Hand-over after the visit to a supplier of water equipment, who sells to builders of fire trucks and sprinkler trucks.

They need a motorized water monitor for the truck's roof, aimed from the cab. Today a man stands on the roof in the spray. They expect to take 500 a year.

**Water**
- 12 bar working pressure, 18 bar test pressure, about 750 L/min. Pump and shut-off valve are the truck's.
- Straight jet of at least 45 m in still air, and fog of at least 90 degrees, changed from the cab within 4 s.
- Jet reaction to allow for: 620 N.

**Aiming**
- Pan at least 80 degrees to each side, at 8 degrees/s or more.
- Tilt from 40 degrees down to 80 degrees up, at 10 degrees/s or more.
- It holds its aim with the power off and the jet running.
- Automatic sweep of settable width, for an hour on end. It must know its aim at switch-on, without first driving to its ends.
- Someone will lean on the nozzle: 200 N at its mouth must do no damage.

**Fit**
- The truck's riser ends in a flange of 150 mm with a 50 mm bore and six M10 bolts on a 125 mm circle, pushed up from below.
- Free room on the roof: 430 mm radius about the riser, 720 mm above its flange, in every position.
- At most 20 kg with control box and harness.
- The control box lies loose in the cab, in a space of 280 x 220 x 210 mm, and needs a button that stops all motion.
- The truck builder lays the cable between roof and cab. Ours ends in sealed plugs.

**Supply and surroundings**
- 24 V from the truck, 120 W with everything running.
- Outdoors, wet, on a moving vehicle. Water may come from ponds. Seepage must show before it reaches bearings or gears.

## Design

**What the water does to the mount**

At 12 bar water leaves at about 49 m/s. 750 L/min is 12.5 kg/s, so the reaction is 12.5 x 49 = 613 N, which agrees with the 620 N given. Pressure loads are larger. A swivel sealed at 60 mm is lifted by 2,827 mm² x 1.2 MPa = 3.4 kN, and one sealed at 50 mm is pushed apart by 2.4 kN. These forces settle the swivels. The jet settles where the barrel must lie.

**Two loops instead of one elbow**

A single elbow with a side-mounted barrel is the simplest waterway. But all the water then passes one tilt joint, at 11 m/s through a 38 mm bore, and the joint's thrust falls on one side. Each 10 mm that the barrel stands off the pan axis also costs 6 N m of pan torque.

I split the flow into two loops that feed a tee from both ends. Each joint sees 5.5 m/s and the thrusts on the tee cancel. The barrel's axis crosses the tilt axis, so the jet makes no tilt moment. The tilt drive's housing is longer than the opposite one, which leaves the barrel 6 mm off the pan axis: 620 x 0.006 = 3.7 N m. The loops lean forward by 15 degrees, with the tilt axis 305 mm above the inlet face and 40 mm ahead of the pan axis.

**A pan swivel that is lifted, not loaded**

The horizontal jet acts 268 mm above the lower pan bearing. Two sealed stainless bearings, 35 mm apart, take it: 620 x 268 / 35 = 4.7 kN on the upper and 4.1 kN on the lower. The lower one also takes the lift, through a retainer ring under the housing. Whether so thin a bearing bears that thrust, 5.1 kN at 18 bar, must be worked out; if not, it needs a thicker section. The retainer's six M4 screws carry on average 570 N of the lift each.

The base is stainless steel, because its ground bearing seats and seal grooves stand next to pond water. A plinth lifts the retainer 16 mm above the flange, which leaves room for the M10 nuts beneath it. Two O-rings hold the water. Behind them an open gallery, whose floor is the upper bearing's sealed top, leads seepage out through two 3 mm holes.

**A tilt swivel that ties the loops**

Pressure pushes the loops apart. Two rows of 6 mm balls, 38 and 28 of them, run between housings and tee, so that the tee ties the loops together. Each ball of the shorter row bears 113 N under the thrust at 12 bar, since it touches its races at about 48 degrees; its creep is to be tested. Polyamide-imide balls spare the hard anodised aluminium races; steel balls would bear on a coat 30 µm thick. The support housing can slide 1.8 mm inward, so that the finished tee group passes between the loop flanges.

**Holding aim without a brake**

Spur gearing alone would need a brake on each axis. A single-start worm with a lead angle of 4.8 degrees and about 0.4 efficiency locks itself. Each wheel is a bronze ring round the waterway.

Both axes use the same 24 V, 30 W motor with a 30:1 gearhead.

- Pan, 62 teeth: 3,000 rpm / 1,860 gives 9.7 degrees/s, and 0.095 x 1,860 x 0.73 x 0.4 = 52 N m. The jet's offset and the seals need about 10 N m, an estimate.
- Tilt, 46 teeth: 13 degrees/s and 38 N m. The barrel with its water, about 4.4 kg at 0.15 m, needs 6.5 N m, and the seals about as much again.

A cylindrical wheel would touch its worm at a point, so the wheels are throated. Our hob cannot feed radially. Each wheel is therefore two like halves, with teeth milled from the joint face. That is slower than hobbing.

A man's 200 N at the extended nozzle, 342 mm from the tilt axis, puts 200 x 342 / 34 = 2.0 kN along the worm. A double-row angular contact bearing with a static rating of about 3 kN takes it.

Absolute multi-turn encoders on the worms know the aim at switch-on. Hardened pins stop each axis 2 degrees beyond the controller's range, after a fault only.

**One nozzle from fog to jet**

A fixed baffle of 46 mm and the core's mouth form parallel cones, 2.7 mm apart, which throw a sheet at 53 degrees. A sliding sleeve then shapes it. Fully back, rubber teeth cut about 1.7 mm into the sheet, measured along the axis, and break it up. Forward, a bell-mouthed ring turns it straight. Turning it takes 12.5 x 49 x (1 - 0.6) = 245 N, and the bought actuator gives 500 N. Its lead screw locks itself. A vaned straightener calms the water behind the core.

**Processes for 500 a year**

Yoke, tee, housings and sleeve are sand cast in A356. The closed loops need a sand core in any case, and the quantity does not carry steel dies for the rest. The yoke's pipes have walls of 6 mm. At its neck, where the wall is 8 mm, the jet's 130 N m gives only 7 MPa. The loops' bending under pressure is still to be worked out. Seats and threads are machined, then the castings are hard anodised and painted. The nozzle's coupling, core, collar and front ring are turned from 6061. Worms are hardened 42CrMo4, ground and polished. Box and lid are moulded in ABS, with the panel holes milled.

**Wires that turn with the yoke**

A slip ring would allow endless pan, which nobody asks for. Five conduits run outside the waterway with enough slack instead. From the tie by the tilt motor to the fixed coil behind the base there are 330 mm where 305 are needed; from the pan tie, 405 where 370 are needed. They end in a sealed 16-pole connector. In the box one board drives all three motors, and the stop button's contact lies in their common supply.

**Assembly and service**

The retainer is laid on the base first, since it cannot pass the lower bearing later. Then bearings, shims, wheel and seals are stacked on the base. The yoke with its pan housing is lowered over them, and the retainer is screwed up through holes in the base flange. The tee gets its wheel and housings, its balls are fed in and plugged, and the group goes between the loops. Worms are screwed in past their wheels, then come encoders and gearmotors, the nozzle and the actuator, and last the box and the harness. Gearmotors, encoders and nozzle come off with the yoke in place. Grease nipples feed both swivels and both meshes.

**Against the brief**

Two changes named below are still to be drawn into the model that follows: the gearmotors' protection from water, and a tell-tale hole on pan. They hold up the release.

- Pressure: 12 bar and the 18 bar test to be tested. At 18 bar the retainer screws carry 850 N each.
- Flow: to be tested. The ring gap is tightest at its inner edge. Cones 2.2 mm apart would leave 267 mm² there, which passes 785 L/min at 49 m/s. That leaves under 5 % for contraction and losses, which will probably take more. The baffle's stem therefore holds the cones 2.7 mm apart: 323 mm² and 950 L/min, of which 21 % may be lost. The test must tell the stem's final length. If more than 750 L/min passes, the reaction outgrows 620 N, and the stem's shoulder must be turned back. In the straight jet the front ring's 50.3 mm bore leaves 325 mm² round the baffle, whatever the stem, so the flow must be tested there too, and the ring bored wider if it throttles.
- Jet of 45 m: to be tested.
- Fog: the cones give 106 degrees; the pattern behind the teeth is to be tested.
- Fog to jet: met, 20 mm at 7 mm/s takes 2.9 s.
- Pan: met, 90 degrees each way at 9.7 degrees/s.
- Tilt: met, -45 to +90 degrees at 13 degrees/s.
- Aim held without power: to be tested on a moving truck, since polished, greased worms may creep under vibration.
- Sweep and aim at switch-on: provided for by controls and encoders; the controller's firmware is still to be written. The hour's motor heat is to be tested.
- 200 N on the nozzle: the bearing holds. With the barrel's weight the tilt wheel's tooth faces see 370 x √(75 / 38) = 520 MPa, over the 425 that bronze bears lastingly. What it bears at rest must be worked out, then tested; if that is less, the teeth must be wider.
- Riser flange: met, 150 mm with a 50 mm bore and six 11 mm holes on 125 mm.
- Room: met, 386 mm radius and 647 mm height with the sleeve forward.
- Mass: about 17 kg, to be weighed.
- Box: met, 240 x 187 x 181 mm over gland and sticks.
- Stop button and sealed plugs: met, the button cuts all three drives' supply, and each cable to the truck ends in a sealed plug.
- Supply: met, 1.9 + 1.9 + 0.6 A is 106 W, plus 1 to 2 W for the logic. With all three drives stalled at their current limits it briefly passes 120 W, which the firmware must prevent.
- Outdoors and wet: missed, since the gearmotors are bought without a stated protection class. Their maker must say whether he can seal them to IP66, which withstands hosing and to which the actuator is ordered. Otherwise they must get covers, which add weight and keep the motors' heat in. The whole monitor is then to be tested wet.
- Pond water: open. Dirt over 2.15 mm lodges between front ring and baffle, so the buyer must say how finely the truck strains its water; if coarser, a strainer must be added.
- Seepage: missed on pan, where it wets the upper bearing's seal before it shows. A tell-tale hole between the pan's O-rings must lead it out sooner. Met on the support side, whose 3 mm hole lies ahead of the balls. Met on the tilt drive too: its drain lies under the wheel, where water would reach the gears before it showed, so a tell-tale hole of 1.4 mm leads out from between this drive's two O-rings, at the lowest point. The hole is flared and polished where it meets the bore, because the ring next to the water slides over it at assembly. That ring then holds the pressure alone, which the 18 bar test must prove.

Weak spots that stay open: water pressure shifts both worm meshes by up to 0.3 mm, so backlash changes between dry and wet, and must be measured in both; the conduits lie exposed on the roof, and the buyer must say whether they need a guard; and the aluminium's life in dirty water rests on its coating, which must be tried in such water.

design.py (build123d, millimetres) builds the pieces and their assembly, and ends with product, the parts list, where each made piece names the folder of its shop programs. Its other words: bodies: what moves as one, the first standing still; joins: how the copies of a body hold; joints: a tree, each at 0 in the pose drawn; stops: copies that meet at the end of a range; couples: gears, screws, belts and cables; cables: drawn only; order: each copy with the way it comes from, and how far; show: about six seconds of the product at work; stands: false if it is held, hung or bolted down; mounted: what a wall, door or bench holds; in_place: wound, tied or threaded where it sits; yearly: how many are made in a year; spec: the ratings, loads, sizes and flows of such a product; drives: what moves each axis; tools: tool points with their payload. Part 1 of 4:

FILE: design.py
"""Electric twin-loop water monitor: worm-driven pan and tilt, jet/fog nozzle, wired control box."""
import functools
import math
from types import SimpleNamespace as Sizes

from build123d import *


# ---- Axes
TILT_Y, TILT_Z = 40, 305                  # the tilt axis, ahead of the pan axis and above the inlet face
ELEVATION = 44
PAN_RANGE, TILT_RANGE = (-90, 90), (-45, 90)
SLEEVE_RANGE = (-1, 19)                   # full fog, with the teeth in the water's sheet, to straight jet
BARREL_X = 6
LEAN = 15                                 # of the loops
WORM_SLOPE = 45                           # of the tilt worm
PAN_WORM_Z, TILT_WORM_X = 53, -67

# ---- Shop sizes
DRAFT = 1.2
STOCK = 2                                 # on cast faces that are machined
EDGE = 0.5
BLEND = 2.5                               # of inside corners on castings
DRILL_POINT = 140
PITCH = {3: 0.5, 4: 0.7, 5: 0.8, 6: 1, 8: 1.25, 10: 1.5}
TAP_DRILL = {3: 2.5, 4: 3.3, 5: 4.2, 6: 5, 8: 6.8, 10: 8.5}
CLEARANCE = {3: 3.4, 4: 4.5, 5: 5.5, 6: 6.6, 8: 9, 10: 11}

# ---- Bearings, seals and stops of the swivels
LOWER_BEARING, UPPER_BEARING = (80, 100, 10, 86), (60, 78, 10, 65.6)     # 6816 and 6812: bore, outside, width, inner ring
LOWER_BEARING_Z, UPPER_BEARING_Z, BEARING_FLOAT = -21, 14, 0.5
# Tilt: two rows of polyamide-imide balls, which spare the hard anodised races; 0.015 of each race's play goes to its coat
BALL_D, RACE_R, RACE_PLAY, RACE_GAP = 6, 3.15, 0.06, 1     # under thrust the balls bear at about 48 degrees
RACE_FLOAT = 1.8                          # the support housing slides inward to pass between the loops; outward it pulls on the tee, which so ties the loops
PLUG_M, PLUG_PITCH, PLUG_THREAD, PLUG_SEAT, PLUG_L, PLUG_KEY, PLUG_SOCKET, FILLING_D = 10, 1, 5.5, 8.5, 11, 5, 3.5, 6.2
NIPPLE_M, NIPPLE_DEPTH, NIPPLE_THREAD = 6, 7, 5     # a nipple on each pad feeds race and chamber; a flush one on each worm's tube feeds the mesh
TELLTALE_D, TELLTALE_FLARE, TELLTALE_Z = 1.4, 0.3, 23.3     # the hole between the tilt drive's O-rings, whose grooves stand 2 apart; water shifts the housing toward its loop by up to 0.3
WEEP_D, DRAIN_D, DRAIN_AT = 3, 4, 4.5     # weeps leave the chambers, and drains the worms' tubes, at their lowest points; the last drain's place behind the gearhead's face
CORD, GROOVE_W, GROOVE_DEPTH, SEAL_GAP, SLIDE_GAP = 3, 4, 2.6, 0.7, 0.15     # moving rings are squeezed 13 %, and fitted with silicone grease
FACE_WALL, FACE_DEPTH = 2, 2.3            # a face ring is stretched over the wall between its groove and the bore
WEATHER_CORD, WEATHER_W, WEATHER_DEPTH, WEATHER_LEAD_IN = 2, 2.7, 1.75, 1     # a ring in each housing's open end keeps rain and grit out
TILT_WEATHER_Z, SUPPORT_WEATHER_Z, PAN_WEATHER_Z = -22, 2.8, PAN_WORM_Z + LOWER_BEARING_Z - 3
STOP_D, STOP_REAM, STOP_DRILL, TRACK_W, OVERRUN = 5, 4.98, 4.8, 5.5, 2
PAN_STOP_R, PAN_STOP_L, PAN_STOP_PROUD, PAN_TRACK = 47, 14, 4.5, 4     # the pin's circle, length and height, its track's depth
TILT_STOP_R, TILT_STOP_L, TILT_STOP_PROUD, TILT_TRACK, TILT_STOP_ANGLE, TILT_STOP_DRILLED = 32.4, 20, 6, 6, -65, 15.5
DOWEL_D, DOWEL_L, DOWEL_PROUD, DOWEL_DRILL, DOWEL_TIGHT, DOWEL_FREE = 8, 18, 7, 7.8, 7.98, 8.06     # tight in the yoke, free in the housings
END_GAP = 2                               # between a housing and the shoulder that turns against it

# ---- Worm gears
MODULE, WORM_PD, PRESSURE_ANGLE, BACKLASH = 1.5, 18, 20, 0.15
LEAD = math.pi * MODULE
LEAD_ANGLE = math.degrees(math.atan(MODULE / WORM_PD))
WORM_OD, WORM_ROOT = WORM_PD + 2 * MODULE, WORM_PD - 2.5 * MODULE
WORM_THREAD, WORM_RELIEF, WORM_NECK, WORM_COLLAR, WORM_BORE = 17, 8, 14, 20, 22.5
# The wheels are throated and touch the worms along lines: a mean 370 MPa on tilt and 330 on pan at rated torque, where bronze bears 425
WHEEL_SHIFT, THROAT_R, RIM_RISE = -0.5, WORM_PD / 2 - MODULE, MODULE / 2     # profile shift in mm; the throat's radius about the worm's axis; the rim's height over its floor
GAP_R, ROOT_R, TOOTH_W = WORM_PD / 2 + 1.25 * MODULE, 0.8, 6     # the gaps' floor from the worm's axis, its round, and the teeth's width on each half of a wheel
END_RELIEF = 0.3                          # the gaps run out straight, so that the worm clears the teeth's ends when a wheel stands off its plane
FLANK_W = TOOTH_W - END_RELIEF
SHIM = (85, 65, 1.6)                      # DIN 988; two of them, on the lower bearing's inner ring, set the pan wheel's throat where the worm runs once the water has lifted the housing
WHEEL_W, SEAT_PLAY, WORM_ROOM = 16, 0.08, 2     # the chamfer of the wheel's shoulder clears the worm
KEY_W, KEY_L, KEY_SEAT, KEY_WAY = 6, 14, 3.5, 2.8     # DIN 6885 key 6 x 6
NEAR_BEARING, FAR_BEARING = (17, 30, 7, 21.2), (12, 28, 12, 17.1)     # 6903 and 3001: bore, outside, width, inner ring
WORM_TAIL, BEARING_GRIP = 8, 0.01         # all bearing journals are ground to k5
TAIL_CLIP = (11.5, 1, 1.35)               # DIN 471: groove, thickness, ear; it fixes the 3001 on the worm, and the 6903 floats
SOCKET_DEPTH, SOCKET_REAMED, SHAFT_KEY, SHAFT_KEY_L, SHAFT_KEYWAY, SHAFT_KEYWAY_TO = 31, 30, 4, 12, 15, 6.8
TAIL_SLOT, TAIL_SLOT_DEPTH, TAIL_BORE, TAIL_DEPTH = 2.5, 5, 6.5, 11
DOG_D, DOG_AT, DOG_HUB, DOG_L, DOG_TONGUE = 16, 6, 6, 10.5, 2.3

# ---- Gearmotor Z3D30-24GN with gearhead 3GN30K, and 38 mm encoder
FRAME, FRAME_R, BOLT_PITCH, SHAFT_OFFSET = 70, 5, 58, 15
GEARHEAD_L, PILOT_D, PILOT_L, SHAFT_D, SHAFT_L, SHAFT_SEAT_AT, SHAFT_SEAT_L = 42, 30, 3, 10, 32, 5.5, 25
MOTOR_FLANGE, MOTOR_D, MOTOR_L, MOTOR_CAP, MOTOR_LEAD_AT = 7, 60, 75, 13, 8
GEARHEAD_RATIO, MOTOR_RPM, MOTOR_NM, GEARING_YIELD = 30, 3000, 0.095, 0.73 * 0.4
OVERLOAD = 1.15                           # at the bridges' current limit, which guards teeth, keys and stops
ENCODER_D, ENCODER_L, ENCODER_FLANGE, ENCODER_PILOT, ENCODER_PILOT_L, ENCODER_SHAFT, ENCODER_SHAFT_L, ENCODER_FLAT = 38, 36, 2, 20, 5, 6, 15, 0.5
MOUNT_M, MOUNT_PITCH, MOUNT_FLANGE, MOUNT_GAP, MOUNT_THREAD, MOUNT_NOSE, MOUNT_BORE = 30, 1, 6, 0.5, 10, 14, 23
MOUNT_SCREWS, MOUNT_SCREW_Z = (45, 135), 3.7
# O-rings close both ends of each worm's tube, and are squeezed 23 %
ENCODER_SEAL, ENCODER_GLAND = (20, 1), (21.5, 1.4)     # ring; the counterbore round the encoder's pilot, and its depth
MOUNT_SEAL, MOUNT_GLAND, MOUNT_SEAL_Z = (28, 1.5), (30.7, 2.7), 8     # ring; the housing's counterbore and its depth; the ring lies in the thread's relief
GEARHEAD_SEAL, GEARHEAD_GLAND = (32, 1.5), (37, 33, 1.15)     # ring; outside, inside and depth of its groove in the motor plate

# ---- Worm housings: z is the swivel's axis, the worm lies along x at z = 0, the yoke lies at +z
TUBE_D, TUBE_BOSS_D, TUBE_BOSS_L, PLATE_T, PLATE_CAST_T, WEB_T, WEB_W = 35, 38, 18, 8, 10.2, 14, 62
LAND, LAND_CUTTER, PAD_W, PLATE_DRAFT = 6, 10, 20, 1
GALLERY = 1.5                             # between the pan seals and the upper bearing; tell-tale holes lead seepage out of it
PAN_WEEPS, PAN_WEEP_Z, TILT_WEEP_Z = (202.5, 337.5), -10, -7     # one to each side, so that a leaning truck drains too
PAN = Sizes(d=120, low=-19, face=42, high=44, crown=6, teeth=62, near=86, far=79, gearhead=(0, SHAFT_OFFSET), pad=62, pad_high=28,
            chamber=97.5, roof=16, upper=UPPER_BEARING[1], step=UPPER_BEARING_Z + UPPER_BEARING[2] + GALLERY, seal=60, seals=(30, 36), end=41,
            seat=65, clip=(62, 2.5, 3.5), bore=50)
TILT = Sizes(d=90, low=-25, face=33, high=33, crown=0, teeth=46, near=66, far=56, gearhead=(-SHAFT_OFFSET, 0), pad=51, pad_high=9,
             chamber=74, roof=12, upper=53, step=15, seal=50, seals=(20.5, 26.5), end=31,
             seat=52, clip=(49, 2, 3.5), bore=38)
TILT_RACE_Z = -16
PAN.wheel_z, TILT.wheel_z = LOWER_BEARING_Z + LOWER_BEARING[2] + 2 * SHIM[2] + WHEEL_W / 2, 0     # of each wheel's joint face, from the plane of its worm at rest
PAN.thinner, TILT.thinner = 0.05, 0.05    # off the worm's thread, so that each mesh keeps its backlash beside the throat: pan when dry, tilt when the water spreads the loops
for _s in (PAN, TILT):
    _s.centres = (_s.teeth * MODULE + WORM_PD) / 2 + WHEEL_SHIFT
    _s.rim, _s.hub = 2 * (_s.centres - THROAT_R + RIM_RISE), 2 * (_s.centres - WORM_OD / 2)
LEAD_IN = 2.5                             # length of the cone that the O-rings pass

# ---- Base
INLET_D, INLET_T, INLET_PCD, INLET_M, INLET_HOLES, INLET_PHASE = 150, 10, 125, 10, 6, 39
PLINTH_D, PLINTH_TOP = 102, 25            # it lifts the turning retainer 16 above the flange: room for an M10 nut, its washer and the bolt's end

# ---- Retainer: it holds the pan housing down on the lower bearing
RETAINER_BORE, RETAINER_RELIEF, RETAINER_LOW, RETAINER_HIGH = 85, 95, PLINTH_TOP + 1, PAN_WORM_Z + PAN.low
RETAINER_M, RETAINER_PCD, RETAINER_ANGLES = 4, 110, (0, 50, 130, 180, 240, 300)     # clear of the worm and of the inlet's holes
RETAINER_COUNTERBORE, RETAINER_GRIP, RETAINER_TAP, RETAINER_DRILL, ACCESS_D = 7.5, 3.5, 10, 12, 7.4

# ---- Yoke: x is the tilt axis, the loops lie in the xz plane
SPAN, FLANGE_D, FLANGE_T, FLANGE_CAST_T = 200, 90, 11, 13
FLANGE_M, FLANGE_PCD, FLANGE_SCREWS, SPOT_D, FLANGE_TAP, FLANGE_DRILL = 8, 74, 3, 13.5, 16, 18
FLANGE_BREAK, DOWEL_SINK = 1, FLANGE_CAST_T - 1     # the rim's chamfer is cast, and runs on through the stock; where each dowel hole's countersink begins
DOWEL_PCD, FLANGE_DOWELS, FOOT_DOWEL = 76, (90, 270), 22.5
LOOP_X, UPPER_R, LOWER_R, ARM_SLOPE, CROTCH_R, PIPE_WALL = 161, 45, 52, 9, 120, 6
YOKE_DROP = TILT_Y / math.sin(math.radians(LEAN))
PIPE_ROWS = [(0, 27.5, 27), (18, 27.5, 27), (38, 27.3, 26), (56, 27, 25), (70, 27, 25), (92, 27, 26.3), (125, 27, 27.5),
             (170, 28, 29.5), (215, 30, 32), (275, 33, 35), (330, 35, 36)]     # run from the flange, half depth, half width
FOOT_D, FOOT_T, FOOT_CONE, NECK_D, NECK_BLEND = 100, 15, 9, 66, 4
FOOT_M, FOOT_PCD, FOOT_SCREWS, FOOT_TAP, FOOT_DRILL, FOOT_PLAY = 5, 88, 8, 11, 13, 0.1
FOOT_Z = PAN_WORM_Z + PAN.face

# ---- Support housing: z is the tilt axis, from the tee toward the loop
SUPPORT_D, SUPPORT_L, SUPPORT_BORE, SUPPORT_RACE_Z, SUPPORT_PAD, SUPPORT_NIPPLE_Z = 75, 42, 56, 10.5, 42, 21
BOSS_W, BOSS_L, BOSS_R = 15, 14, 3
SUPPORT_X = SPAN / 2 - SUPPORT_L

# ---- Tee: x is the tilt axis, y the barrel
TEE_D, TEE_LEFT, TEE_RIGHT, TEE_RELIEF, TEE_WALL, TEE_BLEND = 74, -40, SUPPORT_X - END_GAP, 71, 6, 8
WAIST_W, WAIST_DEPTH, WAIST_R, WAIST_CENTRE = 50, 6, 12, 15     # behind the barrel, where both streams turn forward; it is swept about an axis so far ahead
BARREL_ROOT_D, BARREL_D, BARREL_BORE, BARREL_END = 69, 62, 46, 140
ROD_H, REAR_BOLT_AT, FRONT_BOLT_AT = 52, 88, 213     # the actuator's cap stands 2 clear of the sleeve's cast skirt
LUG_W, LUG_CAST_W, LUG_SLOT, LUG_R, LUG_ROOT, LUG_FLOOR, LUG_M = 38, 41.5, 20.4, 8, 15, ROD_H - 11, 6
LUG_BOLT_L = 45

# ---- Nozzle: places along the barrel, from the tilt axis
COUPLING_AT, COLLAR_AT, COUPLING_END, COLLAR_END, SLEEVE_AT, SLEEVE_STEP, BUMPER_AT, SLEEVE_END = 124, 158.5, 169, 178, 188, 230, 274, 296
RING_END, CORE_END, BAFFLE_END = 313, 310, 315.6     # the baffle's place sets the ring gap
NOZZLE_M, NOZZLE_PITCH, THREAD_RELIEF = 60, 1.5, 3
COUPLING_D, COUPLING_BORE, COLLAR_D, COLLAR_LIP = 70, 50, 69, 4
GASKET_D, GASKET_T, GASKET_RECESS, GASKET_SQUEEZED = 54, 2, 54.5, 1.6     # the joints close metal to metal round them
VANES, VANE_T, VANE_HUB = 6, 1.5, 14
CORE_D, CORE_BORE, CORE_FLANGE_D, CORE_SEALS, LIP = 50, 40, 58, (256, 264), (4, 3)
SPIDER_AT, SPIDER_T, WINDOWS, WINDOW_R, WINDOW_W, WINDOW_ARC = 272, 14, 3, 13.5, 12, 47
BAFFLE_D, BAFFLE_RIM = 46, 3
BAFFLE_CONE, STEM_D, STEM_M, STEM_SLOT, STEM_SLOT_DEPTH = 12, 14, 8, 1.5, 2     # a screwdriver reaches the slot through the core's inlet
SLEEVE_D, SLEEVE_CAST_D, SLEEVE_NOSE_D, CLEVIS = 69, 71, 64, (11, 6, 13)     # the lugs' rear and front, and the slope of their ramp
SLEEVE_LEAD, SLEEVE_LEAD_ANGLE, SLEEVE_LEAD_R = 3.5, 15, 5     # ISO 3601-2 lead-in at each end of the bore that the O-rings run in: length, slope, and its round into the bore
RING_M, RING_D, RING_T, RING_BORE, RING_AT = 56, 61, 6, 50.3, 282
BELL_R, BELL_ANGLE = 13, 50               # the ring's mouth meets the 53 degree sheet from 2 mm of stroke on, and has turned it straight by 11
BUMPER_D, BUMPER_RIM_D, BUMPER_BAND_D, BUMPER_BAND, BUMPER_CONE, BUMPER_LOW, BUMPER_HIGH, BUMPER_MOUTH = 95, 91, 72, 10, 19, 44.5, 49, 83
BUMPER_STRETCH = 1.02                     # it is pulled over sleeve and front ring
FLUTES, FLUTE_W, FLUTE_FLOOR_D, FLUTE_MARGIN = 18, 12, 90, 4.5
FOG_TEETH, FOG_TOOTH_W, FOG_TOOTH_TOP = 24, (1.6, 4.4), 44

# ---- Actuator: z runs from its rear bolt toward the nozzle
ACTUATOR_W, ACTUATOR_MOTOR_Y, ACTUATOR_GEARBOX, ACTUATOR_MOTOR_END = 39, 38, (9, 30), 100
ACTUATOR_TUBE_D, ACTUATOR_TUBE_END, ACTUATOR_CAP, ROD_D, ROD_EYE = 28, 90, 12, 20, 9
ACTUATOR_BORE, CAP_SPIGOT, ROD_NUT = 24.1, 6, 12
ACTUATOR_LEAD = (52, 20)                  # angle and place of its lead
GROMMET_D, GROMMET_L = 9, 6               # hole and height of the grommets that grip the actuator's and the motors' leads

# ---- Control box
BOX_AT, BOX_TURN = (-281, 14), 40.6
BOX_L, BOX_W, BOX_H, LID_H, BOX_R, BOX_WALL, BOX_DRAFT = 240, 160, 84, 30, 5, 3, 1
SEAM, LID_GASKET_T = 1.2, 1.5
LID_SCREWS = [(x, y) for x in (-113.5, 113.5) for y in (-65, 65)] + [(0, -73.5), (0, 73.5)]
POST_D, POST_TIP_D, INSERT_D, INSERT_L, LID_COUNTERBORE, LID_GRIP = 10, 7, 4, 6, 6.2, 4
GASKET_EAR, RIB_T, RIB_H, RIB_DRAFT = 7, 1.8, 20, 0.5     # ears seal each screw; ribs carry a blow on the stop button
PANEL_PITCH, PANEL_ROWS, PANEL_HOLE, POT_HOLE = 51, (29, -31), 22.5, 9.5
STICKS, LAMP, STOP = [(-1.5 * PANEL_PITCH, PANEL_ROWS[0]), (1.5 * PANEL_PITCH, PANEL_ROWS[0])], (-0.5 * PANEL_PITCH, PANEL_ROWS[0]), (0.5 * PANEL_PITCH, PANEL_ROWS[0])
BUTTONS = [(k * PANEL_PITCH, PANEL_ROWS[1]) for k in (-1.5, 0.5)]
KNOBS = [(k * PANEL_PITCH, PANEL_ROWS[1]) for k in (-0.5, 1.5)]
GLAND_X, FUSE_X, ENTRY_Z, GLAND_HOLE, FUSE_HOLE = -45, 45, 52, 20.5, 12.5
CONTROL_DEPTH, POT_DEPTH = 40, 16         # of switches and lamp, and of the potentiometers, under the lid's face
BOARD_L, BOARD_W, BOARD_T, BOARD_Z, BOARD_Y = 150, 90, 1.6, 11, 15
BOARD_SCREWS = [(x, y) for x in (-70, 0, 70) for y in (-40, 40)]
LID_TOP = BOX_H + SEAM + LID_H

# ---- Harness
CONDUIT_D, LEAD_D, TIE_W, TIE_T, TIE_BITE = 9, 5.5, 3.6, 1.2, 0.2
FOLD_X, FOLD_Z, FOLD_R, FOLD_LEAD, LANE_Y, LANE_PITCH = 108, 48, 15, 32, -4, 2.6     # the lid's wires lie folded side by side over the board
BOSS_TIE_AT = 6                           # from the end of the tilt worm's boss; this tie and the pan tie take the conduits' pull off the leads
BOSS_TIE_RISE = math.sqrt((TUBE_BOSS_D + CONDUIT_D) ** 2 - CONDUIT_D ** 2) / 2
LUG_TIE_Z, LUG_TIE_STAND, LUG_TIE_REACH, LUG_TIE_W, LUG_TIE_T = 23, 9, 6, 8, 1.5     # the pan tie is screwed to the motor plate's rear edge
LUG_TIE_M, LUG_TIE_TAP, LUG_TIE_DRILL = 3, 8, 10


# ================================================================ shared features
def tan(angle):
    return math.tan(math.radians(angle))


def polar(radius, angle):
    return radius * math.cos(math.radians(angle)), radius * math.sin(math.radians(angle))


def axis_plane(at, along):
    return Plane(origin=at, z_dir=along)


def turn(outline, plane=Plane.XY, mode=Mode.ADD):
    """Revolves a closed outline of (diameter, z) about the plane's z axis."""
    with BuildSketch(Plane(plane.origin, x_dir=plane.x_dir, z_dir=-plane.y_dir), mode=Mode.PRIVATE) as half:
        Polygon(*[(d / 2, z) for d, z in outline], align=None)
    revolve(half.sketch, Axis(plane.origin, plane.z_dir), mode=mode)


def solid_of(outline):
    """Closes an outline on its axis."""
    return [(0, outline[0][1]), *outline, (0, outline[-1][1])]


def turned(outline, plane=Plane.XY):
    """A solid of revolution on its own."""
    with BuildPart(mode=Mode.PRIVATE) as body:
        turn(solid_of(outline), plane)
    return body.part


def rod(d, z0, z1, plane=Plane.XY, mode=Mode.ADD):
    turn(solid_of([(d, z0), (d, z1)]), plane, mode)


def ring(outside, inside, z0, z1, plane=Plane.XY, mode=Mode.ADD):
    turn([(inside, z0), (outside, z0), (outside, z1), (inside, z1)], plane, mode)


def drill(at, along, d, depth, tap=0, tap_depth=0, point=True):
    """A hole from at, with the drill's point; a tapped length is plain at the thread's diameter."""
    mouth = [(tap, 0), (tap, tap_depth), (d, tap_depth)] if tap else [(d, 0)]
    turn([(0, 0), *mouth, (d, depth), (0, depth + point * d / 2 / tan(DRILL_POINT / 2))], axis_plane(at, along), Mode.SUBTRACT)


BORE, JOURNAL = 1, -1


def race(diameter, z, side, plane=Plane.XY, slip=0):
    """A ball groove in a bore of this diameter, or in its journal; slip lets the journal float."""
    with BuildSketch(Plane(plane.origin, x_dir=plane.x_dir, z_dir=-plane.y_dir), mode=Mode.PRIVATE) as groove:
        with Locations((groove_radius(diameter, side), z)):
            SlotCenterToCenter(slip, 2 * RACE_R, rotation=90) if slip else Circle(RACE_R)
    revolve(groove.sketch, Axis(plane.origin, plane.z_dir), mode=Mode.SUBTRACT)


def race_radius(diameter):
    """Of the balls' centres."""
    return diameter / 2 - RACE_GAP / 4


def groove_radius(diameter, side):
    return race_radius(diameter) - side * (RACE_R - BALL_D / 2 - RACE_PLAY)


def seal_grooves(bore, places, plane=Plane.XY):
    for z in places:
        ring(bore + 2, bore - 2 * GROOVE_DEPTH, z - GROOVE_W / 2, z + GROOVE_W / 2, plane, Mode.SUBTRACT)


def weather_groove(bore, z):
    """Floor diameter, start and end of a weather ring's groove in the journal that runs in this bore."""
    return bore - 2 * WEATHER_DEPTH, z - WEATHER_W / 2, z + WEATHER_W / 2


def weather_mouth(bore, z):
    """The lead-in of a bore that a weather ring enters."""
    return [(bore + 2 * EDGE, z), (bore, z + WEATHER_LEAD_IN)]


def face_groove(bore, face):
    inside = bore + 2 * FACE_WALL
    ring(inside + 2 * GROOVE_W, inside, face - FACE_DEPTH, face, mode=Mode.SUBTRACT)


def arc_slot(radius, start, end, width):
    with BuildSketch(mode=Mode.PRIVATE) as slot:
        with BuildLine(mode=Mode.PRIVATE):
            arc = CenterArc((0, 0), radius, start, end - start)
        SlotArc(arc, width)
    return slot.sketch


def drafted(sketch, up, down, draft=DRAFT):
    """A prism that narrows both ways from the parting, on which the sketch lies."""
    extrude(sketch, up, taper=draft)
    if down:
        extrude(-sketch.face(), down, taper=draft)


def blended(*bodies, radius=BLEND):
    """The bodies as one casting, rounded where they meet."""
    with BuildPart(mode=Mode.PRIVATE) as casting:
        add(list(bodies))
        fillet(new_edges(*bodies, combined=casting.part), radius)
    return casting.part


def narrowed(d, length):
    return d - 2 * abs(length) * tan(DRAFT)


def pattern(count, phase=0):
    return [phase + 360 * k / count for k in range(count)]


# ================================================================ swivels
def wheel_seat(s, start, end):
    return [(s.seat - SEAT_PLAY, start), (s.seat - SEAT_PLAY, end - EDGE), (s.seat - 2 * EDGE, end)]


def seal_land(s, start):
    land = s.seal - SEAL_GAP
    return [(land, start), (land, s.end - 1.5), (land - 1.5, s.end)]


def clip_groove(s):
    """Diameter, start and end of the groove for the wheel's DIN 471 circlip."""
    start = s.wheel_z + WHEEL_W / 2
    return s.clip[0], start, start + s.clip[1] + 0.15


def journal_details(s, plane):
    seal_grooves(s.seal, s.seals, plane)
    d, z0, z1 = clip_groove(s)
    ring(s.seat + 2, d, z0, z1, plane, Mode.SUBTRACT)
    with BuildSketch(key_plane(s, plane), mode=Mode.PRIVATE) as seat:
        SlotOverall(KEY_L, KEY_W)
    extrude(seat.sketch, KEY_W, mode=Mode.SUBTRACT)


def key_plane(s, plane):
    """The floor of the wheel's key seat, on the plane's +x side."""
    return Plane(plane.from_local_coords((s.seat / 2 - KEY_SEAT, 0, s.wheel_z)), x_dir=plane.z_dir, z_dir=plane.x_dir)


def bearing_journals():
    """Diameter, start and end of the base's two ground seats, from the worm's plane."""
    return [(bore + BEARING_GRIP, z, z + width - 1) for (bore, _, width, _), z in ((LOWER_BEARING, LOWER_BEARING_Z), (UPPER_BEARING, UPPER_BEARING_Z))]


def base_outline(grinding=0):
    collar = RETAINER_BORE - RACE_GAP
    lower, upper = ([(d + grinding, start), (d + grinding, end)] for d, start, end in bearing_journals())
    step = lower[1][1] + EDGE
    spigot = [(collar, LOWER_BEARING_Z), *lower, (LOWER_BEARING[0] - 2 * EDGE, step), *wheel_seat(PAN, step, UPPER_BEARING_Z), *upper, *seal_land(PAN, upper[1][1] + 1)]
    return [(INLET_D - 2 * EDGE, 0), (INLET_D, EDGE), (INLET_D, INLET_T - EDGE), (INLET_D - 2 * EDGE, INLET_T),
            (PLINTH_D, INLET_T), (PLINTH_D, PLINTH_TOP - EDGE), (PLINTH_D - 2 * EDGE, PLINTH_TOP), (collar, PLINTH_TOP), *[(d, z + PAN_WORM_Z) for d, z in spigot]]


def base_bore():
    top = PAN_WORM_Z + PAN.end
    return [(PAN.bore + 2 * EDGE, 0), (PAN.bore, EDGE), (PAN.bore, top - EDGE), (PAN.bore + 2 * EDGE, top)]


def make_base():
    with BuildPart() as base:
        turn(base_outline() + base_bore()[::-1])
        journal_details(PAN, Plane.XY.offset(PAN_WORM_Z))
        for angle in pattern(INLET_HOLES, INLET_PHASE):
            rod(CLEARANCE[INLET_M], 0, INLET_T, Plane((*polar(INLET_PCD / 2, angle), 0)), Mode.SUBTRACT)
        for at in retainer_screws():     # the driver's way to them
            rod(ACCESS_D, 0, INLET_T, Plane((*at, 0)), Mode.SUBTRACT)
        drill((0, PAN_STOP_R, PLINTH_TOP), (0, 0, -1), STOP_REAM, PAN_STOP_L - PAN_STOP_PROUD + 1.5)
        ring(RETAINER_BORE, *weather_groove(RETAINER_BORE, PAN_WEATHER_Z), mode=Mode.SUBTRACT)
    return base.part


PAN_STOP_ARC = (90 - PAN_RANGE[1] - OVERRUN, 90 - PAN_RANGE[0] + OVERRUN)


def retainer_screws():
    return [polar(RETAINER_PCD / 2, angle) for angle in RETAINER_ANGLES]


def retainer_outline():
    return [(PAN.d - 2 * EDGE, RETAINER_LOW), (PAN.d, RETAINER_LOW + EDGE), (PAN.d, RETAINER_HIGH - EDGE), (PAN.d - 2 * EDGE, RETAINER_HIGH)]


def retainer_bore():
    """Its recess centres it on the bearing's outer ring."""
    seat, recess = PAN_WORM_Z + LOWER_BEARING_Z, LOWER_BEARING[1] + 0.1
    return [*weather_mouth(RETAINER_BORE, RETAINER_LOW), (RETAINER_BORE, seat - EDGE), (RETAINER_RELIEF, seat - EDGE), (RETAINER_RELIEF, seat),
            (recess, seat), (recess, RETAINER_HIGH - EDGE), (recess + 2 * EDGE, RETAINER_HIGH)]


def make_retainer():
    head = RETAINER_HIGH - RETAINER_GRIP
    with BuildPart() as retainer:
        turn(retainer_outline() + retainer_bore()[::-1])
        for at in retainer_screws():
            turn(solid_of([(RETAINER_COUNTERBORE, RETAINER_LOW), (RETAINER_COUNTERBORE, head), (CLEARANCE[RETAINER_M], head), (CLEARANCE[RETAINER_M], RETAINER_HIGH)]),
                 Plane((*at, 0)), Mode.SUBTRACT)
        extrude(Pos(Z=RETAINER_LOW) * arc_slot(PAN_STOP_R, *PAN_STOP_ARC, TRACK_W), PAN_TRACK, (0, 0, 1), mode=Mode.SUBTRACT)
    return retainer.part


def gearhead_centre(s):
    return s.centres + s.gearhead[0], s.gearhead[1]


def gearhead_bolts(s):
    y, z = gearhead_centre(s)
    return [(y + i * BOLT_PITCH / 2, z + k * BOLT_PITCH / 2) for k in (1, -1) for i in (1, -1)]


def worm_plane(s):
    """z runs along the worm toward the gearhead, x points at the wheel."""
    return Plane((0, s.centres, 0), x_dir=(0, -1, 0), z_dir=(1, 0, 0))


def near_seat(s):
    """Where the 6903 bearing lies on the worm; its outer ring floats both ways."""
    return s.near - PILOT_L - BEARING_FLOAT - NEAR_BEARING[2]


def far_seat(s):
    """Where the 3001 bearing's outer ring rests."""
    return -s.far + MOUNT_NOSE + FAR_BEARING[2]


def housing_half(s, side):
    """The half of a worm housing's casting that lies on this side of the parting, built upward."""
    y, z = gearhead_centre(s)
    height, pad_height = (s.high + STOCK, s.pad_high) if side > 0 else (STOCK - s.low, 2 * (STOCK - s.low))
    drum = turned([(s.d, 0), (narrowed(s.d, 3 * height), 3 * height)], Plane.XY.rotated((0, 0, -135)))
    with BuildPart(mode=Mode.PRIVATE) as tube:
        rod(TUBE_D, -s.far, s.near - PLATE_T / 2, worm_plane(s))
        split(bisect_by=Plane.XY)
    with BuildPart(mode=Mode.PRIVATE) as plate:
        top, thickness = (FRAME + 1) / 2 + side * z, PLATE_CAST_T + STOCK + 1
        with BuildSketch(Plane.YZ.offset(s.near - PLATE_CAST_T)) as front:
            with Locations((y, 0)):
                Trapezoid(FRAME + 1, top, 90 - PLATE_DRAFT, align=(Align.CENTER, Align.MIN))
            fillet(front.vertices().group_by(Axis.Y)[-1], FRAME_R)
        extrude(amount=thickness)
        with BuildSketch(Plane.XZ.offset(-y)):
            with Locations((s.near - PLATE_CAST_T, 0)):
                Trapezoid(thickness, FRAME, 90 - PLATE_DRAFT, align=Align.MIN)
        extrude(amount=FRAME, both=True, mode=Mode.INTERSECT)
    with BuildPart(mode=Mode.PRIVATE) as web:
        with BuildSketch():
            with Locations((0, y - WEB_W / 2)):
                Rectangle(s.near - PLATE_T / 2, s.centres - y + WEB_W / 2, align=Align.MIN)
        extrude(amount=WEB_T / 2, taper=DRAFT)
    with BuildPart(mode=Mode.PRIVATE) as pad:
        with BuildSketch():
            Rectangle(PAD_W, s.pad + STOCK, align=(Align.CENTER, Align.MAX))
        extrude(amount=pad_height, taper=DRAFT)
    with BuildPart(mode=Mode.PRIVATE) as half:
        add(blended(drum, tube.part, plate.part, web.part, pad.part))
        rod(2 * (s.pad + STOCK + BLEND), height, 4 * height, mode=Mode.SUBTRACT)
    return half.part


@functools.cache
def housing_casting(name):
    s = {"pan": PAN, "tilt": TILT}[name]
    with BuildPart(mode=Mode.PRIVATE) as casting:
        add(housing_half(s, 1))
        add(housing_half(s, -1).mirror(Plane.XY))
        if s.crown:
            fillet(casting.edges().filter_by(GeomType.CIRCLE).filter_by_position(Axis.Z, s.high + STOCK, s.high + STOCK).sort_by(SortBy.RADIUS)[-1], s.crown)
        turn([(0, -s.far - STOCK - 0.5), (TUBE_BOSS_D, -s.far - STOCK), (TUBE_BOSS_D, TUBE_BOSS_L - s.far), (TUBE_D - 1, TUBE_BOSS_L - s.far + 4), (0, TUBE_BOSS_L - s.far + 4)], worm_plane(s))
    return casting.part


def housing_bore(s):
    """The turned inside, from the open end to the yoke's face."""
    _, seat, width, _ = LOWER_BEARING
    bearing = [(seat + 2 * EDGE, s.low), (seat, s.low + EDGE), (seat, LOWER_BEARING_Z + width), (s.chamber, LOWER_BEARING_Z + width)]
    return [*(bearing if s is PAN else weather_mouth(s.chamber, s.low)), (s.chamber, s.roof), (s.upper + 2 * EDGE, s.roof), (s.upper, s.roof + EDGE), (s.upper, s.step),
            *[(s.seal + 3, s.step)] * (s.upper > s.seal + 3), (s.seal, s.step + LEAD_IN), (s.seal, s.face)]


def nut_lands(s):
    """For each nut of the gearmotor: where the cutter's centre ends, which way it came in y, and the land's floor and side in z."""
    y0, z0 = gearhead_centre(s)
    return [((s.near - PLATE_T - LAND_CUTTER / 2, y - math.copysign(LAND, y - y0)), math.copysign(1, y - y0), z - math.copysign(LAND, z - z0), math.copysign(1, z - z0))
            for y, z in gearhead_bolts(s)]


TUBE_WALL = (TUBE_D - WORM_BORE) / 2


def mesh_nipple(s):
    """On the crest of the worm's tube, over the mesh."""
    return Plane((0, s.centres + TUBE_D / 2, 0), x_dir=(1, 0, 0), z_dir=(0, 1, 0))


def drains(s):
    """Mouth, way, diameter and depth of the holes that let water out: from the chamber, from the pan's gallery, and from the worm's tube on each side of the 6903."""
    def weep(angle, z, bore):
        return (*polar(s.d / 2, angle), z), (*polar(-1, angle), 0), WEEP_D, (s.d - bore) / 2 + 1

    y, z = gearhead_centre(s)
    places, floor = [near_seat(s) - DRAIN_D / 2, s.near - DRAIN_AT], WORM_BORE / 2 - 1
    if s is TILT:     # its worm slopes down to the gearhead
        edge = y - (FRAME + 1) / 2
        return [weep(-WORM_SLOPE, TILT_WEEP_Z, s.chamber), *[((x, edge, 0), (0, 1, 0), DRAIN_D, s.centres - floor - edge) for x in places]]
    edge = z - (FRAME + 1) / 2
    return [*[weep(angle, *level) for angle in PAN_WEEPS for level in ((PAN_WEEP_Z, s.chamber), (s.step - 0.5, s.upper))],
            *[((x, s.centres, edge), (0, 0, 1), DRAIN_D, -floor - edge) for x in (far_seat(s) + DRAIN_D / 2 + 1, *places)]]


def machine_housing(s):
    """What lathe and mill cut from a worm housing."""
    worm = worm_plane(s)
    rod(s.d + 2, s.low - 2 * STOCK, s.low, mode=Mode.SUBTRACT)
    with Locations((0, -s.pad + 10, s.low)):
        Box(PAD_W + 3 * BLEND, 30, 2 * STOCK, align=(Align.CENTER, Align.CENTER, Align.MAX), mode=Mode.SUBTRACT)
    rod(s.d + 2, s.high, s.high + 2 * STOCK, mode=Mode.SUBTRACT)
    turn(solid_of(housing_bore(s)), mode=Mode.SUBTRACT)
    face_groove(s.seal, s.face)
    split(bisect_by=Plane.YZ.offset(s.near), keep=Keep.BOTTOM)
    split(bisect_by=Plane.YZ.offset(-s.far), keep=Keep.TOP)
    split(bisect_by=Plane.XZ.offset(s.pad), keep=Keep.BOTTOM)
    thread_end, tap_drill = -s.far + MOUNT_THREAD + 1, MOUNT_M - MOUNT_PITCH
    gland, gland_end = MOUNT_GLAND[0], -s.far + MOUNT_GLAND[1]
    turn(solid_of([(gland + 2 * EDGE, -s.far), (gland, EDGE - s.far), (gland, gland_end), (MOUNT_M, gland_end),
                   (MOUNT_M, thread_end), (tap_drill, thread_end), (tap_drill, thread_end + 2), (FAR_BEARING[1], thread_end + 2),
                   (FAR_BEARING[1], far_seat(s)), (WORM_BORE, far_seat(s)), (WORM_BORE, near_seat(s) - BEARING_FLOAT),
                   (NEAR_BEARING[1], near_seat(s) - BEARING_FLOAT), (NEAR_BEARING[1], s.near - EDGE), (NEAR_BEARING[1] + 2 * EDGE, s.near)]), worm, Mode.SUBTRACT)
    ring(*GEARHEAD_GLAND[:2], s.near - GEARHEAD_GLAND[2], s.near, worm, Mode.SUBTRACT)
    for y, z in gearhead_bolts(s):
        drill((s.near, y, z), (-1, 0, 0), CLEARANCE[5], PLATE_CAST_T + 1, point=False)
    for (x, y), way, floor, side in nut_lands(s):
        with BuildSketch(Plane.XY.offset(floor), mode=Mode.PRIVATE) as land:
            with Locations((x, y + way * 10)):
                SlotCenterToCenter(20, LAND_CUTTER, rotation=90)
        extrude(land.sketch, side * 3 * LAND, mode=Mode.SUBTRACT)
    drill((0, -s.pad, 0), (0, 1, 0), TAP_DRILL[NIPPLE_M], s.pad - s.chamber / 2 + 1, NIPPLE_M, NIPPLE_DEPTH)
    drill(mesh_nipple(s).origin, -mesh_nipple(s).z_dir, NIPPLE_M, TUBE_WALL + 1, point=False)
    for hole in drains(s):
        drill(*hole)


def dowel_hole(at):
    drill(at, (0, 0, -1), DOWEL_DRILL, DOWEL_PROUD + 1.5, DOWEL_FREE, DOWEL_PROUD + 0.7)


def tie_seat():
    """On the rear edge of the pan motor's plate; z points out, y down."""
    edge = gearhead_centre(PAN)[0] - (FRAME + 1) / 2 + LUG_TIE_Z * tan(PLATE_DRAFT)
    return Plane((PAN.near - PLATE_CAST_T / 2, edge, LUG_TIE_Z), x_dir=(-1, 0, 0), z_dir=(0, -1, tan(PLATE_DRAFT)))


def make_pan_housing():
    with BuildPart() as housing:
        add(housing_casting("pan"))
        machine_housing(PAN)
        rod(FOOT_D, PAN.face, PAN.high, mode=Mode.SUBTRACT)     # the register of the yoke's foot
        dowel_hole((*polar(FOOT_PCD / 2, FOOT_DOWEL), PAN.face))
        for angle in pattern(FOOT_SCREWS):
            rod(CLEARANCE[FOOT_M], PAN.roof, PAN.face, Plane((*polar(FOOT_PCD / 2, angle), 0)), Mode.SUBTRACT)
        for at in retainer_screws():
            drill((*at, PAN.low), (0, 0, 1), TAP_DRILL[RETAINER_M], RETAINER_DRILL, RETAINER_M, RETAINER_TAP)
        drill(tie_seat().origin, -tie_seat().z_dir, TAP_DRILL[LUG_TIE_M], LUG_TIE_DRILL, LUG_TIE_M, LUG_TIE_TAP)
    return housing.part


def flange_places(phases):
    """Of the screws and of the dowels on a housing's flange face."""
    return [polar(FLANGE_PCD / 2, angle) for angle in pattern(FLANGE_SCREWS, phases[0])], [polar(DOWEL_PCD / 2, angle + phases[1]) for angle in FLANGE_DOWELS]


def flange_holes(face, phases):
    screws, dowels = flange_places(phases)
    for at in screws:
        drill((*at, face), (0, 0, -1), TAP_DRILL[FLANGE_M], FLANGE_DRILL, FLANGE_M, FLANGE_TAP)
    for at in dowels:
        dowel_hole((*at, face))


def filled_race(bore, z, pad):
    """A housing's race, and the hole through which its balls are fed; the plug stops on the hole's step."""
    race(bore, z, BORE)
    tapped, core = PLUG_THREAD + 1.5 * PLUG_PITCH, PLUG_M - PLUG_PITCH
    turn(solid_of([(PLUG_M, 0), (PLUG_M, tapped), (core, tapped), (core, PLUG_SEAT), (FILLING_D, PLUG_SEAT), (FILLING_D, pad - bore / 2 + 1)]),
         axis_plane((0, -pad, z), (0, 1, 0)), Mode.SUBTRACT)


def plug_outline():
    stem, neck = FILLING_D - 0.1, PLUG_M - 1.4 * PLUG_PITCH
    return [(stem - 0.4, -PLUG_L), (stem, 0.2 - PLUG_L), (stem, -PLUG_SEAT), (neck, -PLUG_SEAT), (neck, -PLUG_THREAD - 0.7), (PLUG_M, -PLUG_THREAD),
            (PLUG_M, -EDGE), (PLUG_M - 2 * EDGE, 0)]


def make_ball_plug():
    """z = 0 on the pad; seated, its tip lies 0.2 behind the race's floor."""
    with BuildPart() as plug:
        turn(solid_of(plug_outline()))
        drill((0, 0, 0), (0, 0, -1), PLUG_KEY, PLUG_SOCKET + 1)
        hexagon(PLUG_KEY, -PLUG_SOCKET, 0, Mode.SUBTRACT)
    return plug.part


TILT_PHASES, SUPPORT_PHASES = (270, WORM_SLOPE + LEAN + 90), (90, 90 - WORM_SLOPE - LEAN)     # of screws and dowels


def make_tilt_housing():
    with BuildPart() as housing:
        add(housing_casting("tilt"))
        machine_housing(TILT)
        filled_race(TILT.chamber, TILT_RACE_Z, TILT.pad)
        wall = (TILT.d - TILT.seal) / 2     # the tell-tale hole passes it, and flares into the bore
        turn(solid_of([(WEEP_D, 0), (WEEP_D, wall - 4), (TELLTALE_D, wall - 4), (TELLTALE_D, wall - TELLTALE_FLARE), (TELLTALE_D + 2 * (TELLTALE_FLARE + 1), wall + 1)]),
             axis_plane((*polar(TILT.d / 2, -WORM_SLOPE), TELLTALE_Z), (*polar(-1, -WORM_SLOPE), 0)), Mode.SUBTRACT)
        flange_holes(TILT.face, TILT_PHASES)
    return housing.part


SUPPORT_PARTING = SUPPORT_L - FLANGE_T
SUPPORT_TURN = WORM_SLOPE + 180           # of its x axis about the tilt axis
TILT_STOP_ARC = tuple(TILT_STOP_ANGLE + end - SUPPORT_TURN + 360 for end in (TILT_RANGE[0] - OVERRUN, TILT_RANGE[1] + OVERRUN))


@functools.cache
def support_casting():
    rim, root = FLANGE_D + 2 * STOCK, SUPPORT_PARTING + 1
    drum = turned([(SUPPORT_D - 0.6, -STOCK - 2 * BLEND), (SUPPORT_D + 1, root)])
    flange = turned([(rim + 4 * BLEND, SUPPORT_PARTING), (rim + 4 * BLEND, SUPPORT_L + STOCK)])
    with BuildPart(mode=Mode.PRIVATE) as boss:
        with BuildSketch(Plane.XY.offset(root), mode=Mode.PRIVATE) as section:
            with Locations((FLANGE_D / 2 - EDGE, 0)):
                RectangleRounded(BOSS_W, BOSS_W, BOSS_R, align=(Align.MAX, Align.CENTER))
        extrude(-section.sketch.face(), BOSS_L + 1, taper=DRAFT)
        fillet(boss.edges().group_by(Axis.Z)[0], BOSS_R - 1)
    bosses = [Rot(Z=angle) * boss.part for angle in pattern(FLANGE_SCREWS, SUPPORT_PHASES[0])]
    with BuildPart(mode=Mode.PRIVATE) as pad:
        with BuildSketch(Plane.XY.offset(root), mode=Mode.PRIVATE) as section:
            Rectangle(PAD_W, SUPPORT_PAD + STOCK, align=(Align.CENTER, Align.MAX))
        extrude(-section.sketch.face(), root + STOCK + 1, taper=DRAFT)
    with BuildPart(mode=Mode.PRIVATE) as casting:
        add(blended(drum, flange, *bosses, pad.part))
        turn(solid_of([(narrowed(rim, SUPPORT_PARTING + STOCK), -STOCK), (rim, SUPPORT_PARTING), (narrowed(rim, FLANGE_T + STOCK), SUPPORT_L + STOCK)]), mode=Mode.INTERSECT)
    return casting.part


def support_rim():
    return [(FLANGE_D, 0), (FLANGE_D, SUPPORT_L - EDGE), (FLANGE_D - 2 * EDGE, SUPPORT_L)]


def support_bore():
    step = SUPPORT_L - TILT.face + TILT.step
    return [*weather_mouth(SUPPORT_BORE, 0), (SUPPORT_BORE, step), (TILT.seal + 3, step), (TILT.seal, step + LEAD_IN), (TILT.seal, SUPPORT_L)]


SUPPORT_WEEP = (*polar(SUPPORT_D / 2 + 1, WORM_SLOPE), SUPPORT_NIPPLE_Z), (*polar(-1, WORM_SLOPE), 0), (SUPPORT_D - SUPPORT_BORE) / 2 + 2     # it points down


def make_support_housing():
    with BuildPart() as housing:
        add(support_casting())
        turn(solid_of(support_rim()), mode=Mode.INTERSECT)
        turn(solid_of(support_bore()), mode=Mode.SUBTRACT)
        face_groove(TILT.seal, SUPPORT_L)
        with Locations((0, -SUPPORT_PAD, 0)):
            Box(PAD_W + 3 * BLEND, 10, SUPPORT_PARTING, align=(Align.CENTER, Align.MAX, Align.MIN), mode=Mode.SUBTRACT)
        filled_race(SUPPORT_BORE, SUPPORT_RACE_Z, SUPPORT_PAD)
        drill((0, -SUPPORT_PAD, SUPPORT_NIPPLE_Z), (0, 1, 0), TAP_DRILL[NIPPLE_M], SUPPORT_PAD - SUPPORT_BORE / 2 + 1, NIPPLE_M, NIPPLE_DEPTH)
        drill(*SUPPORT_WEEP[:2], WEEP_D, SUPPORT_WEEP[2])
        flange_holes(SUPPORT_L, SUPPORT_PHASES)
        extrude(arc_slot(TILT_STOP_R, *TILT_STOP_ARC, TRACK_W), TILT_TRACK, (0, 0, 1), mode=Mode.SUBTRACT)
    return housing.part


# ================================================================ worm gears
# The shop's hob can't be fed radially, so each wheel is two like halves on one key, whose throated teeth are milled from the joint face
def swept_angle(s, z, radius, side):
    """How far to one side the worm's thread, thicker by the backlash, sweeps at this radius of the wheel, at z from the worm's plane; the worm stands on +x."""
    pitch, tip, steps = s.teeth * MODULE / 2, math.sqrt(GAP_R ** 2 - z ** 2), 40
    swept = []
    for k in range(steps + 1):
        out = tip + (s.centres - radius - tip) * k / steps     # from the worm's axis toward the wheel's
        along = side * (LEAD + BACKLASH - worm_gap(2 * math.hypot(out, z))) / 2 + LEAD * math.atan2(z, out) / math.tau
        chord = math.sqrt(max(radius ** 2 - (s.centres - out) ** 2, 0))
        swept += [side * (math.atan2(y, s.centres - out) - (y - along) / pitch) for y in (chord, -chord)]
    return math.degrees(max(swept))


def gap_flanks(s, z):
    """Three points up each flank of a gap, from its round root. No gap is narrower here than farther from the joint face."""
    low, top = s.centres - math.sqrt(GAP_R ** 2 - z ** 2) + ROOT_R, s.rim / 2 + 0.3
    points = []
    for radius in (low, (low + top) / 2, top):
        left, right = (max(swept_angle(s, z + k / 4, radius, side) for k in range(10)) for side in (1, -1))
        wider = max(math.degrees(ROOT_R / radius) - (left + right) / 2, 0)
        points.append((polar(radius, left + wider), polar(radius, -right - wider)))
    return list(zip(*points))


def tooth_gap(s):
    sections = 6
    with BuildPart(mode=Mode.PRIVATE) as gap:
        for z in (FLANK_W * k / sections for k in range(sections + 1)):
            left, right = gap_flanks(s, z)
            with BuildSketch(Plane.XY.offset(z)):
                with BuildLine():
                    ThreePointArc(*left)
                    Line(left[-1], right[-1])
                    ThreePointArc(*right[::-1])
                    SagittaArc(right[0], left[0], ROOT_R)
                make_face()
        loft()
        extrude(gap.faces().sort_by(Axis.Z)[-1], END_RELIEF, (0, 0, 1))
    return gap.part


def wheel(s):
    """Half of a bronze ring; z = 0 at the joint face, which lies in the worm's plane, and there a tooth lies on +x."""
    gap = tooth_gap(s)
    with BuildPart() as half:
        turn([(s.rim, 0), (s.rim, TOOTH_W), (s.hub, TOOTH_W), (s.hub, WHEEL_W / 2), *wheel_bore(s)[::-1]])
        Torus(s.centres, THROAT_R, mode=Mode.SUBTRACT)
        Box(s.seat / 2 + KEY_WAY, KEY_W, 2 * WHEEL_W, align=(Align.MIN, Align.CENTER, Align.CENTER), mode=Mode.SUBTRACT)
        with PolarLocations(0, s.teeth, 180 / s.teeth):
            add(gap, mode=Mode.SUBTRACT)
    return half.part


def wheel_bore(s):
    return [(s.seat + 2 * EDGE, 0), (s.seat, EDGE), (s.seat, WHEEL_W / 2 - EDGE), (s.seat + 2 * EDGE, WHEEL_W / 2)]


def make_pan_wheel():
    return wheel(PAN)


def make_tilt_wheel():
    return wheel(TILT)


def worm_ends(s):
    return far_seat(s) - FAR_BEARING[2] - WORM_TAIL, s.near - PILOT_L - 0.3

def worm_outline(s):
    """From the encoder's end to the gearhead's."""
    tail, head = worm_ends(s)
    far, near, flank = FAR_BEARING[0] + BEARING_GRIP, NEAR_BEARING[0] + BEARING_GRIP, (WORM_OD - WORM_NECK) / 2
    return [(far - 2 * EDGE, tail), (far, tail + EDGE), (far, far_seat(s)), (WORM_NECK, far_seat(s)), (WORM_NECK, -WORM_THREAD),
            (WORM_OD, flank - WORM_THREAD), (WORM_OD, WORM_THREAD - flank), (WORM_NECK, WORM_THREAD), (WORM_NECK, WORM_THREAD + WORM_RELIEF),
            (WORM_COLLAR, WORM_THREAD + WORM_RELIEF), (WORM_COLLAR, near_seat(s)), (near, near_seat(s)), (near, head - EDGE), (near - 2 * EDGE, head)]


def tail_groove(s):
    """Diameter, start and end of the groove for the circlip behind the 3001."""
    end = far_seat(s) - FAR_BEARING[2]
    return TAIL_CLIP[0], end - TAIL_CLIP[1] - 0.1, end


def worm_gap(d):
    """Width of the thread's groove at this diameter."""
    return (LEAD + BACKLASH) / 2 + (d - WORM_PD) * tan(PRESSURE_ANGLE)


def worm(s):
    """A right-hand single-start worm; its groove passes +x at z = 0."""
    tail, head = worm_ends(s)
    with BuildPart(mode=Mode.PRIVATE) as groove:
        with BuildSketch(Plane.XZ, mode=Mode.PRIVATE) as gap:
            Polygon(*[(d / 2, side * (worm_gap(d) + s.thinner) / 2) for d, side in ((WORM_ROOT, -1), (WORM_OD + 0.6, -1), (WORM_OD + 0.6, 1), (WORM_ROOT, 1))], align=None)
        sweep(gap.sketch, Edge.make_helix(LEAD, LEAD, WORM_PD / 2), is_frenet=True)
    with BuildPart() as shaft:
        turn(solid_of(worm_outline(s)), Plane.XY.rotated((0, 0, 90)))
        for k in range(-4, 4):
            add(Pos(Z=k * LEAD) * groove.part, mode=Mode.SUBTRACT)
        ring(WORM_NECK, *tail_groove(s), mode=Mode.SUBTRACT)
        drill((0, 0, head), (0, 0, -1), SHAFT_D - 0.2, SOCKET_DEPTH, SHAFT_D, SOCKET_REAMED)
        with Locations((0, 0, head)):
            Box(SHAFT_KEYWAY_TO, SHAFT_KEY, SHAFT_KEYWAY, align=(Align.MIN, Align.CENTER, Align.MAX), mode=Mode.SUBTRACT)
        drill((0, 0, tail), (0, 0, 1), TAIL_BORE, TAIL_DEPTH)
        with Locations((0, 0, tail)):
            Box(FAR_BEARING[0] + 2, TAIL_SLOT, TAIL_SLOT_DEPTH, align=(Align.CENTER, Align.CENTER, Align.MIN), mode=Mode.SUBTRACT)
    return shaft.part


def make_pan_worm():
    return worm(PAN)


def make_tilt_worm():
    return worm(TILT)


MOUNT_END = MOUNT_FLANGE + MOUNT_GAP + MOUNT_NOSE


def mount_outline():
    """From the encoder's face to the nose that clamps the bearing."""
    end, nose = MOUNT_FLANGE + MOUNT_GAP + MOUNT_THREAD, FAR_BEARING[1] - 0.5
    return [(ENCODER_D - 2 * EDGE, 0), (ENCODER_D, EDGE), (ENCODER_D, MOUNT_FLANGE), (MOUNT_M, MOUNT_FLANGE), (MOUNT_M, end - 1),
            (nose, end + 0.25), (nose, MOUNT_END)]


def mount_bore():
    gland, depth = ENCODER_GLAND
    return [(gland + 0.6, 0), (gland, 0.3), (gland, depth), (ENCODER_PILOT, depth), (ENCODER_PILOT, ENCODER_PILOT_L + 1), (MOUNT_BORE, ENCODER_PILOT_L + 1), (MOUNT_BORE, MOUNT_END)]


MOUNT_RELIEF = (MOUNT_M - 1.6, MOUNT_SEAL_Z - 1, MOUNT_SEAL_Z + 1)


def make_encoder_mount():
    with BuildPart() as mount:
        turn(mount_outline() + mount_bore()[::-1])
        ring(MOUNT_M + 1, *MOUNT_RELIEF, mode=Mode.SUBTRACT)
        for angle in MOUNT_SCREWS:
            drill((*polar(ENCODER_D / 2, angle), MOUNT_SCREW_Z), (*polar(-1, angle), 0), 3, (ENCODER_D - ENCODER_PILOT) / 2 + 1, point=False)
    return mount.part


def dog_outline():
    return [(DOG_D - 2 * EDGE, 0), (DOG_D, EDGE), (DOG_D, DOG_L - EDGE), (DOG_D - 2 * EDGE, DOG_L)]


def make_encoder_dog():     # its tongue lies in the worm's slot
    with BuildPart() as dog:
        turn(solid_of(dog_outline()))
        rod(ENCODER_SHAFT, 0, DOG_L, mode=Mode.SUBTRACT)
        with Locations(*[(0, side * (DOG_D + DOG_TONGUE) / 2, DOG_HUB) for side in (1, -1)]):
            Box(DOG_D, DOG_D, DOG_L, align=(Align.CENTER, Align.CENTER, Align.MIN), mode=Mode.SUBTRACT)
        drill((0, DOG_D / 2, DOG_HUB / 2), (0, -1, 0), 3, DOG_D / 2 - 1, point=False)
    return dog.part


# ================================================================ yoke
def loop_line():
    """The right loop's centre line in the xz plane, from its flange to the middle."""
    crotch = (CROTCH_R * math.sin(math.radians(ARM_SLOPE)), -YOKE_DROP + CROTCH_R * (1 - math.cos(math.radians(ARM_SLOPE))))
    knee_x = LOOP_X - LOWER_R + LOWER_R * math.sin(math.radians(ARM_SLOPE))
    knee = (knee_x, crotch[1] + (knee_x - crotch[0]) * tan(ARM_SLOPE))
    upright_end = (LOOP_X, knee[1] + LOWER_R * math.cos(math.radians(ARM_SLOPE)))
    with BuildLine(Plane.XZ, mode=Mode.PRIVATE) as line:
        Line((SPAN / 2, 0), (LOOP_X - UPPER_R, 0))
        RadiusArc((LOOP_X - UPPER_R, 0), (LOOP_X, -UPPER_R), UPPER_R)
        Line((LOOP_X, -UPPER_R), upright_end)
        RadiusArc(upright_end, knee, LOWER_R)
        Line(knee, crotch)
        RadiusArc(crotch, (0, -YOKE_DROP), CROTCH_R)
    return line.wire()


def pipe_size(run):
    for (a, *low), (b, *high) in zip(PIPE_ROWS, PIPE_ROWS[1:]):
        if run <= b:
            return [p + (q - p) * (run - a) / (b - a) for p, q in zip(low, high)]
    return PIPE_ROWS[-1][1:]


@functools.cache
def loops(wall, start):
    """Both loops as one loft of oval sections, beginning start past each flange face; with wall, the waterway."""
    line, count, right = loop_line(), 24, []
    for k in range(count + 1):
        run = start + (line.length - start) * k / count
        at, way = line.position_at(run / line.length), line.tangent_at(run / line.length)
        right.append((at, way, [size - wall for size in pipe_size(run)]))
    left = [(Vector(-at.X, 0, at.Z), Vector(way.X, 0, -way.Z), size) for at, way, size in right[-2::-1]]
    sections = []
    for at, way, (depth, width) in right + left:
        plane = Plane(at, x_dir=Vector(0, 1, 0).cross(way), z_dir=way)
        points = [plane.from_local_coords((polar(depth, angle)[0], polar(width, angle)[1], 0)) for angle in pattern(16, 180)]
        sections.append(Wire([Edge.make_spline(points, periodic=True, parameters=list(range(17)))]))
    return Solid.make_loft(sections)


YOKE_PLACE = Location((0, TILT_Y, TILT_Z), (-LEAN, 0, 0))
FOOT_PLANE = Plane(YOKE_PLACE.inverse() * Location((0, 0, FOOT_Z)))
NECK_L = TILT_Z - YOKE_DROP * math.cos(math.radians(LEAN)) - FOOT_Z     # from the foot's face to the pipe's centre


def flange_plane(side):
    """On a loop's flange face; z points into the loop, x up along the loops."""
    return Plane((side * SPAN / 2, 0, 0), x_dir=(0, 0, 1), z_dir=(side, 0, 0))


@functools.cache
def yoke_body(stock=0):
    """Loops, neck, foot and flanges; stock lies on the faces that are milled."""
    register, slope = FOOT_D - FOOT_PLAY + 2 * stock, FOOT_CONE / (FOOT_D - NECK_D)
    foot = turned([(register - 2 * EDGE, -stock), (register, EDGE - stock), (register, FOOT_T - 2 * stock * slope), (NECK_D / 2, FOOT_T + (FOOT_D - NECK_D / 2) * slope)], FOOT_PLANE)
    flanges = [turned([(20, -2.2 * stock), (FLANGE_D - 2 * (FLANGE_BREAK + stock), -stock), (FLANGE_D, FLANGE_BREAK), (FLANGE_D, FLANGE_CAST_T - 2),
                       (FLANGE_D - 3, FLANGE_CAST_T - 0.5), (20, FLANGE_CAST_T + 0.5)], flange_plane(side)) for side in (1, -1)]
    stem = blended(turned([(NECK_D, FOOT_T / 2), (NECK_D, NECK_L)], FOOT_PLANE), foot, radius=NECK_BLEND)
    return blended(blended(loops(0, FLANGE_T / 2), stem, radius=NECK_BLEND), *flanges)
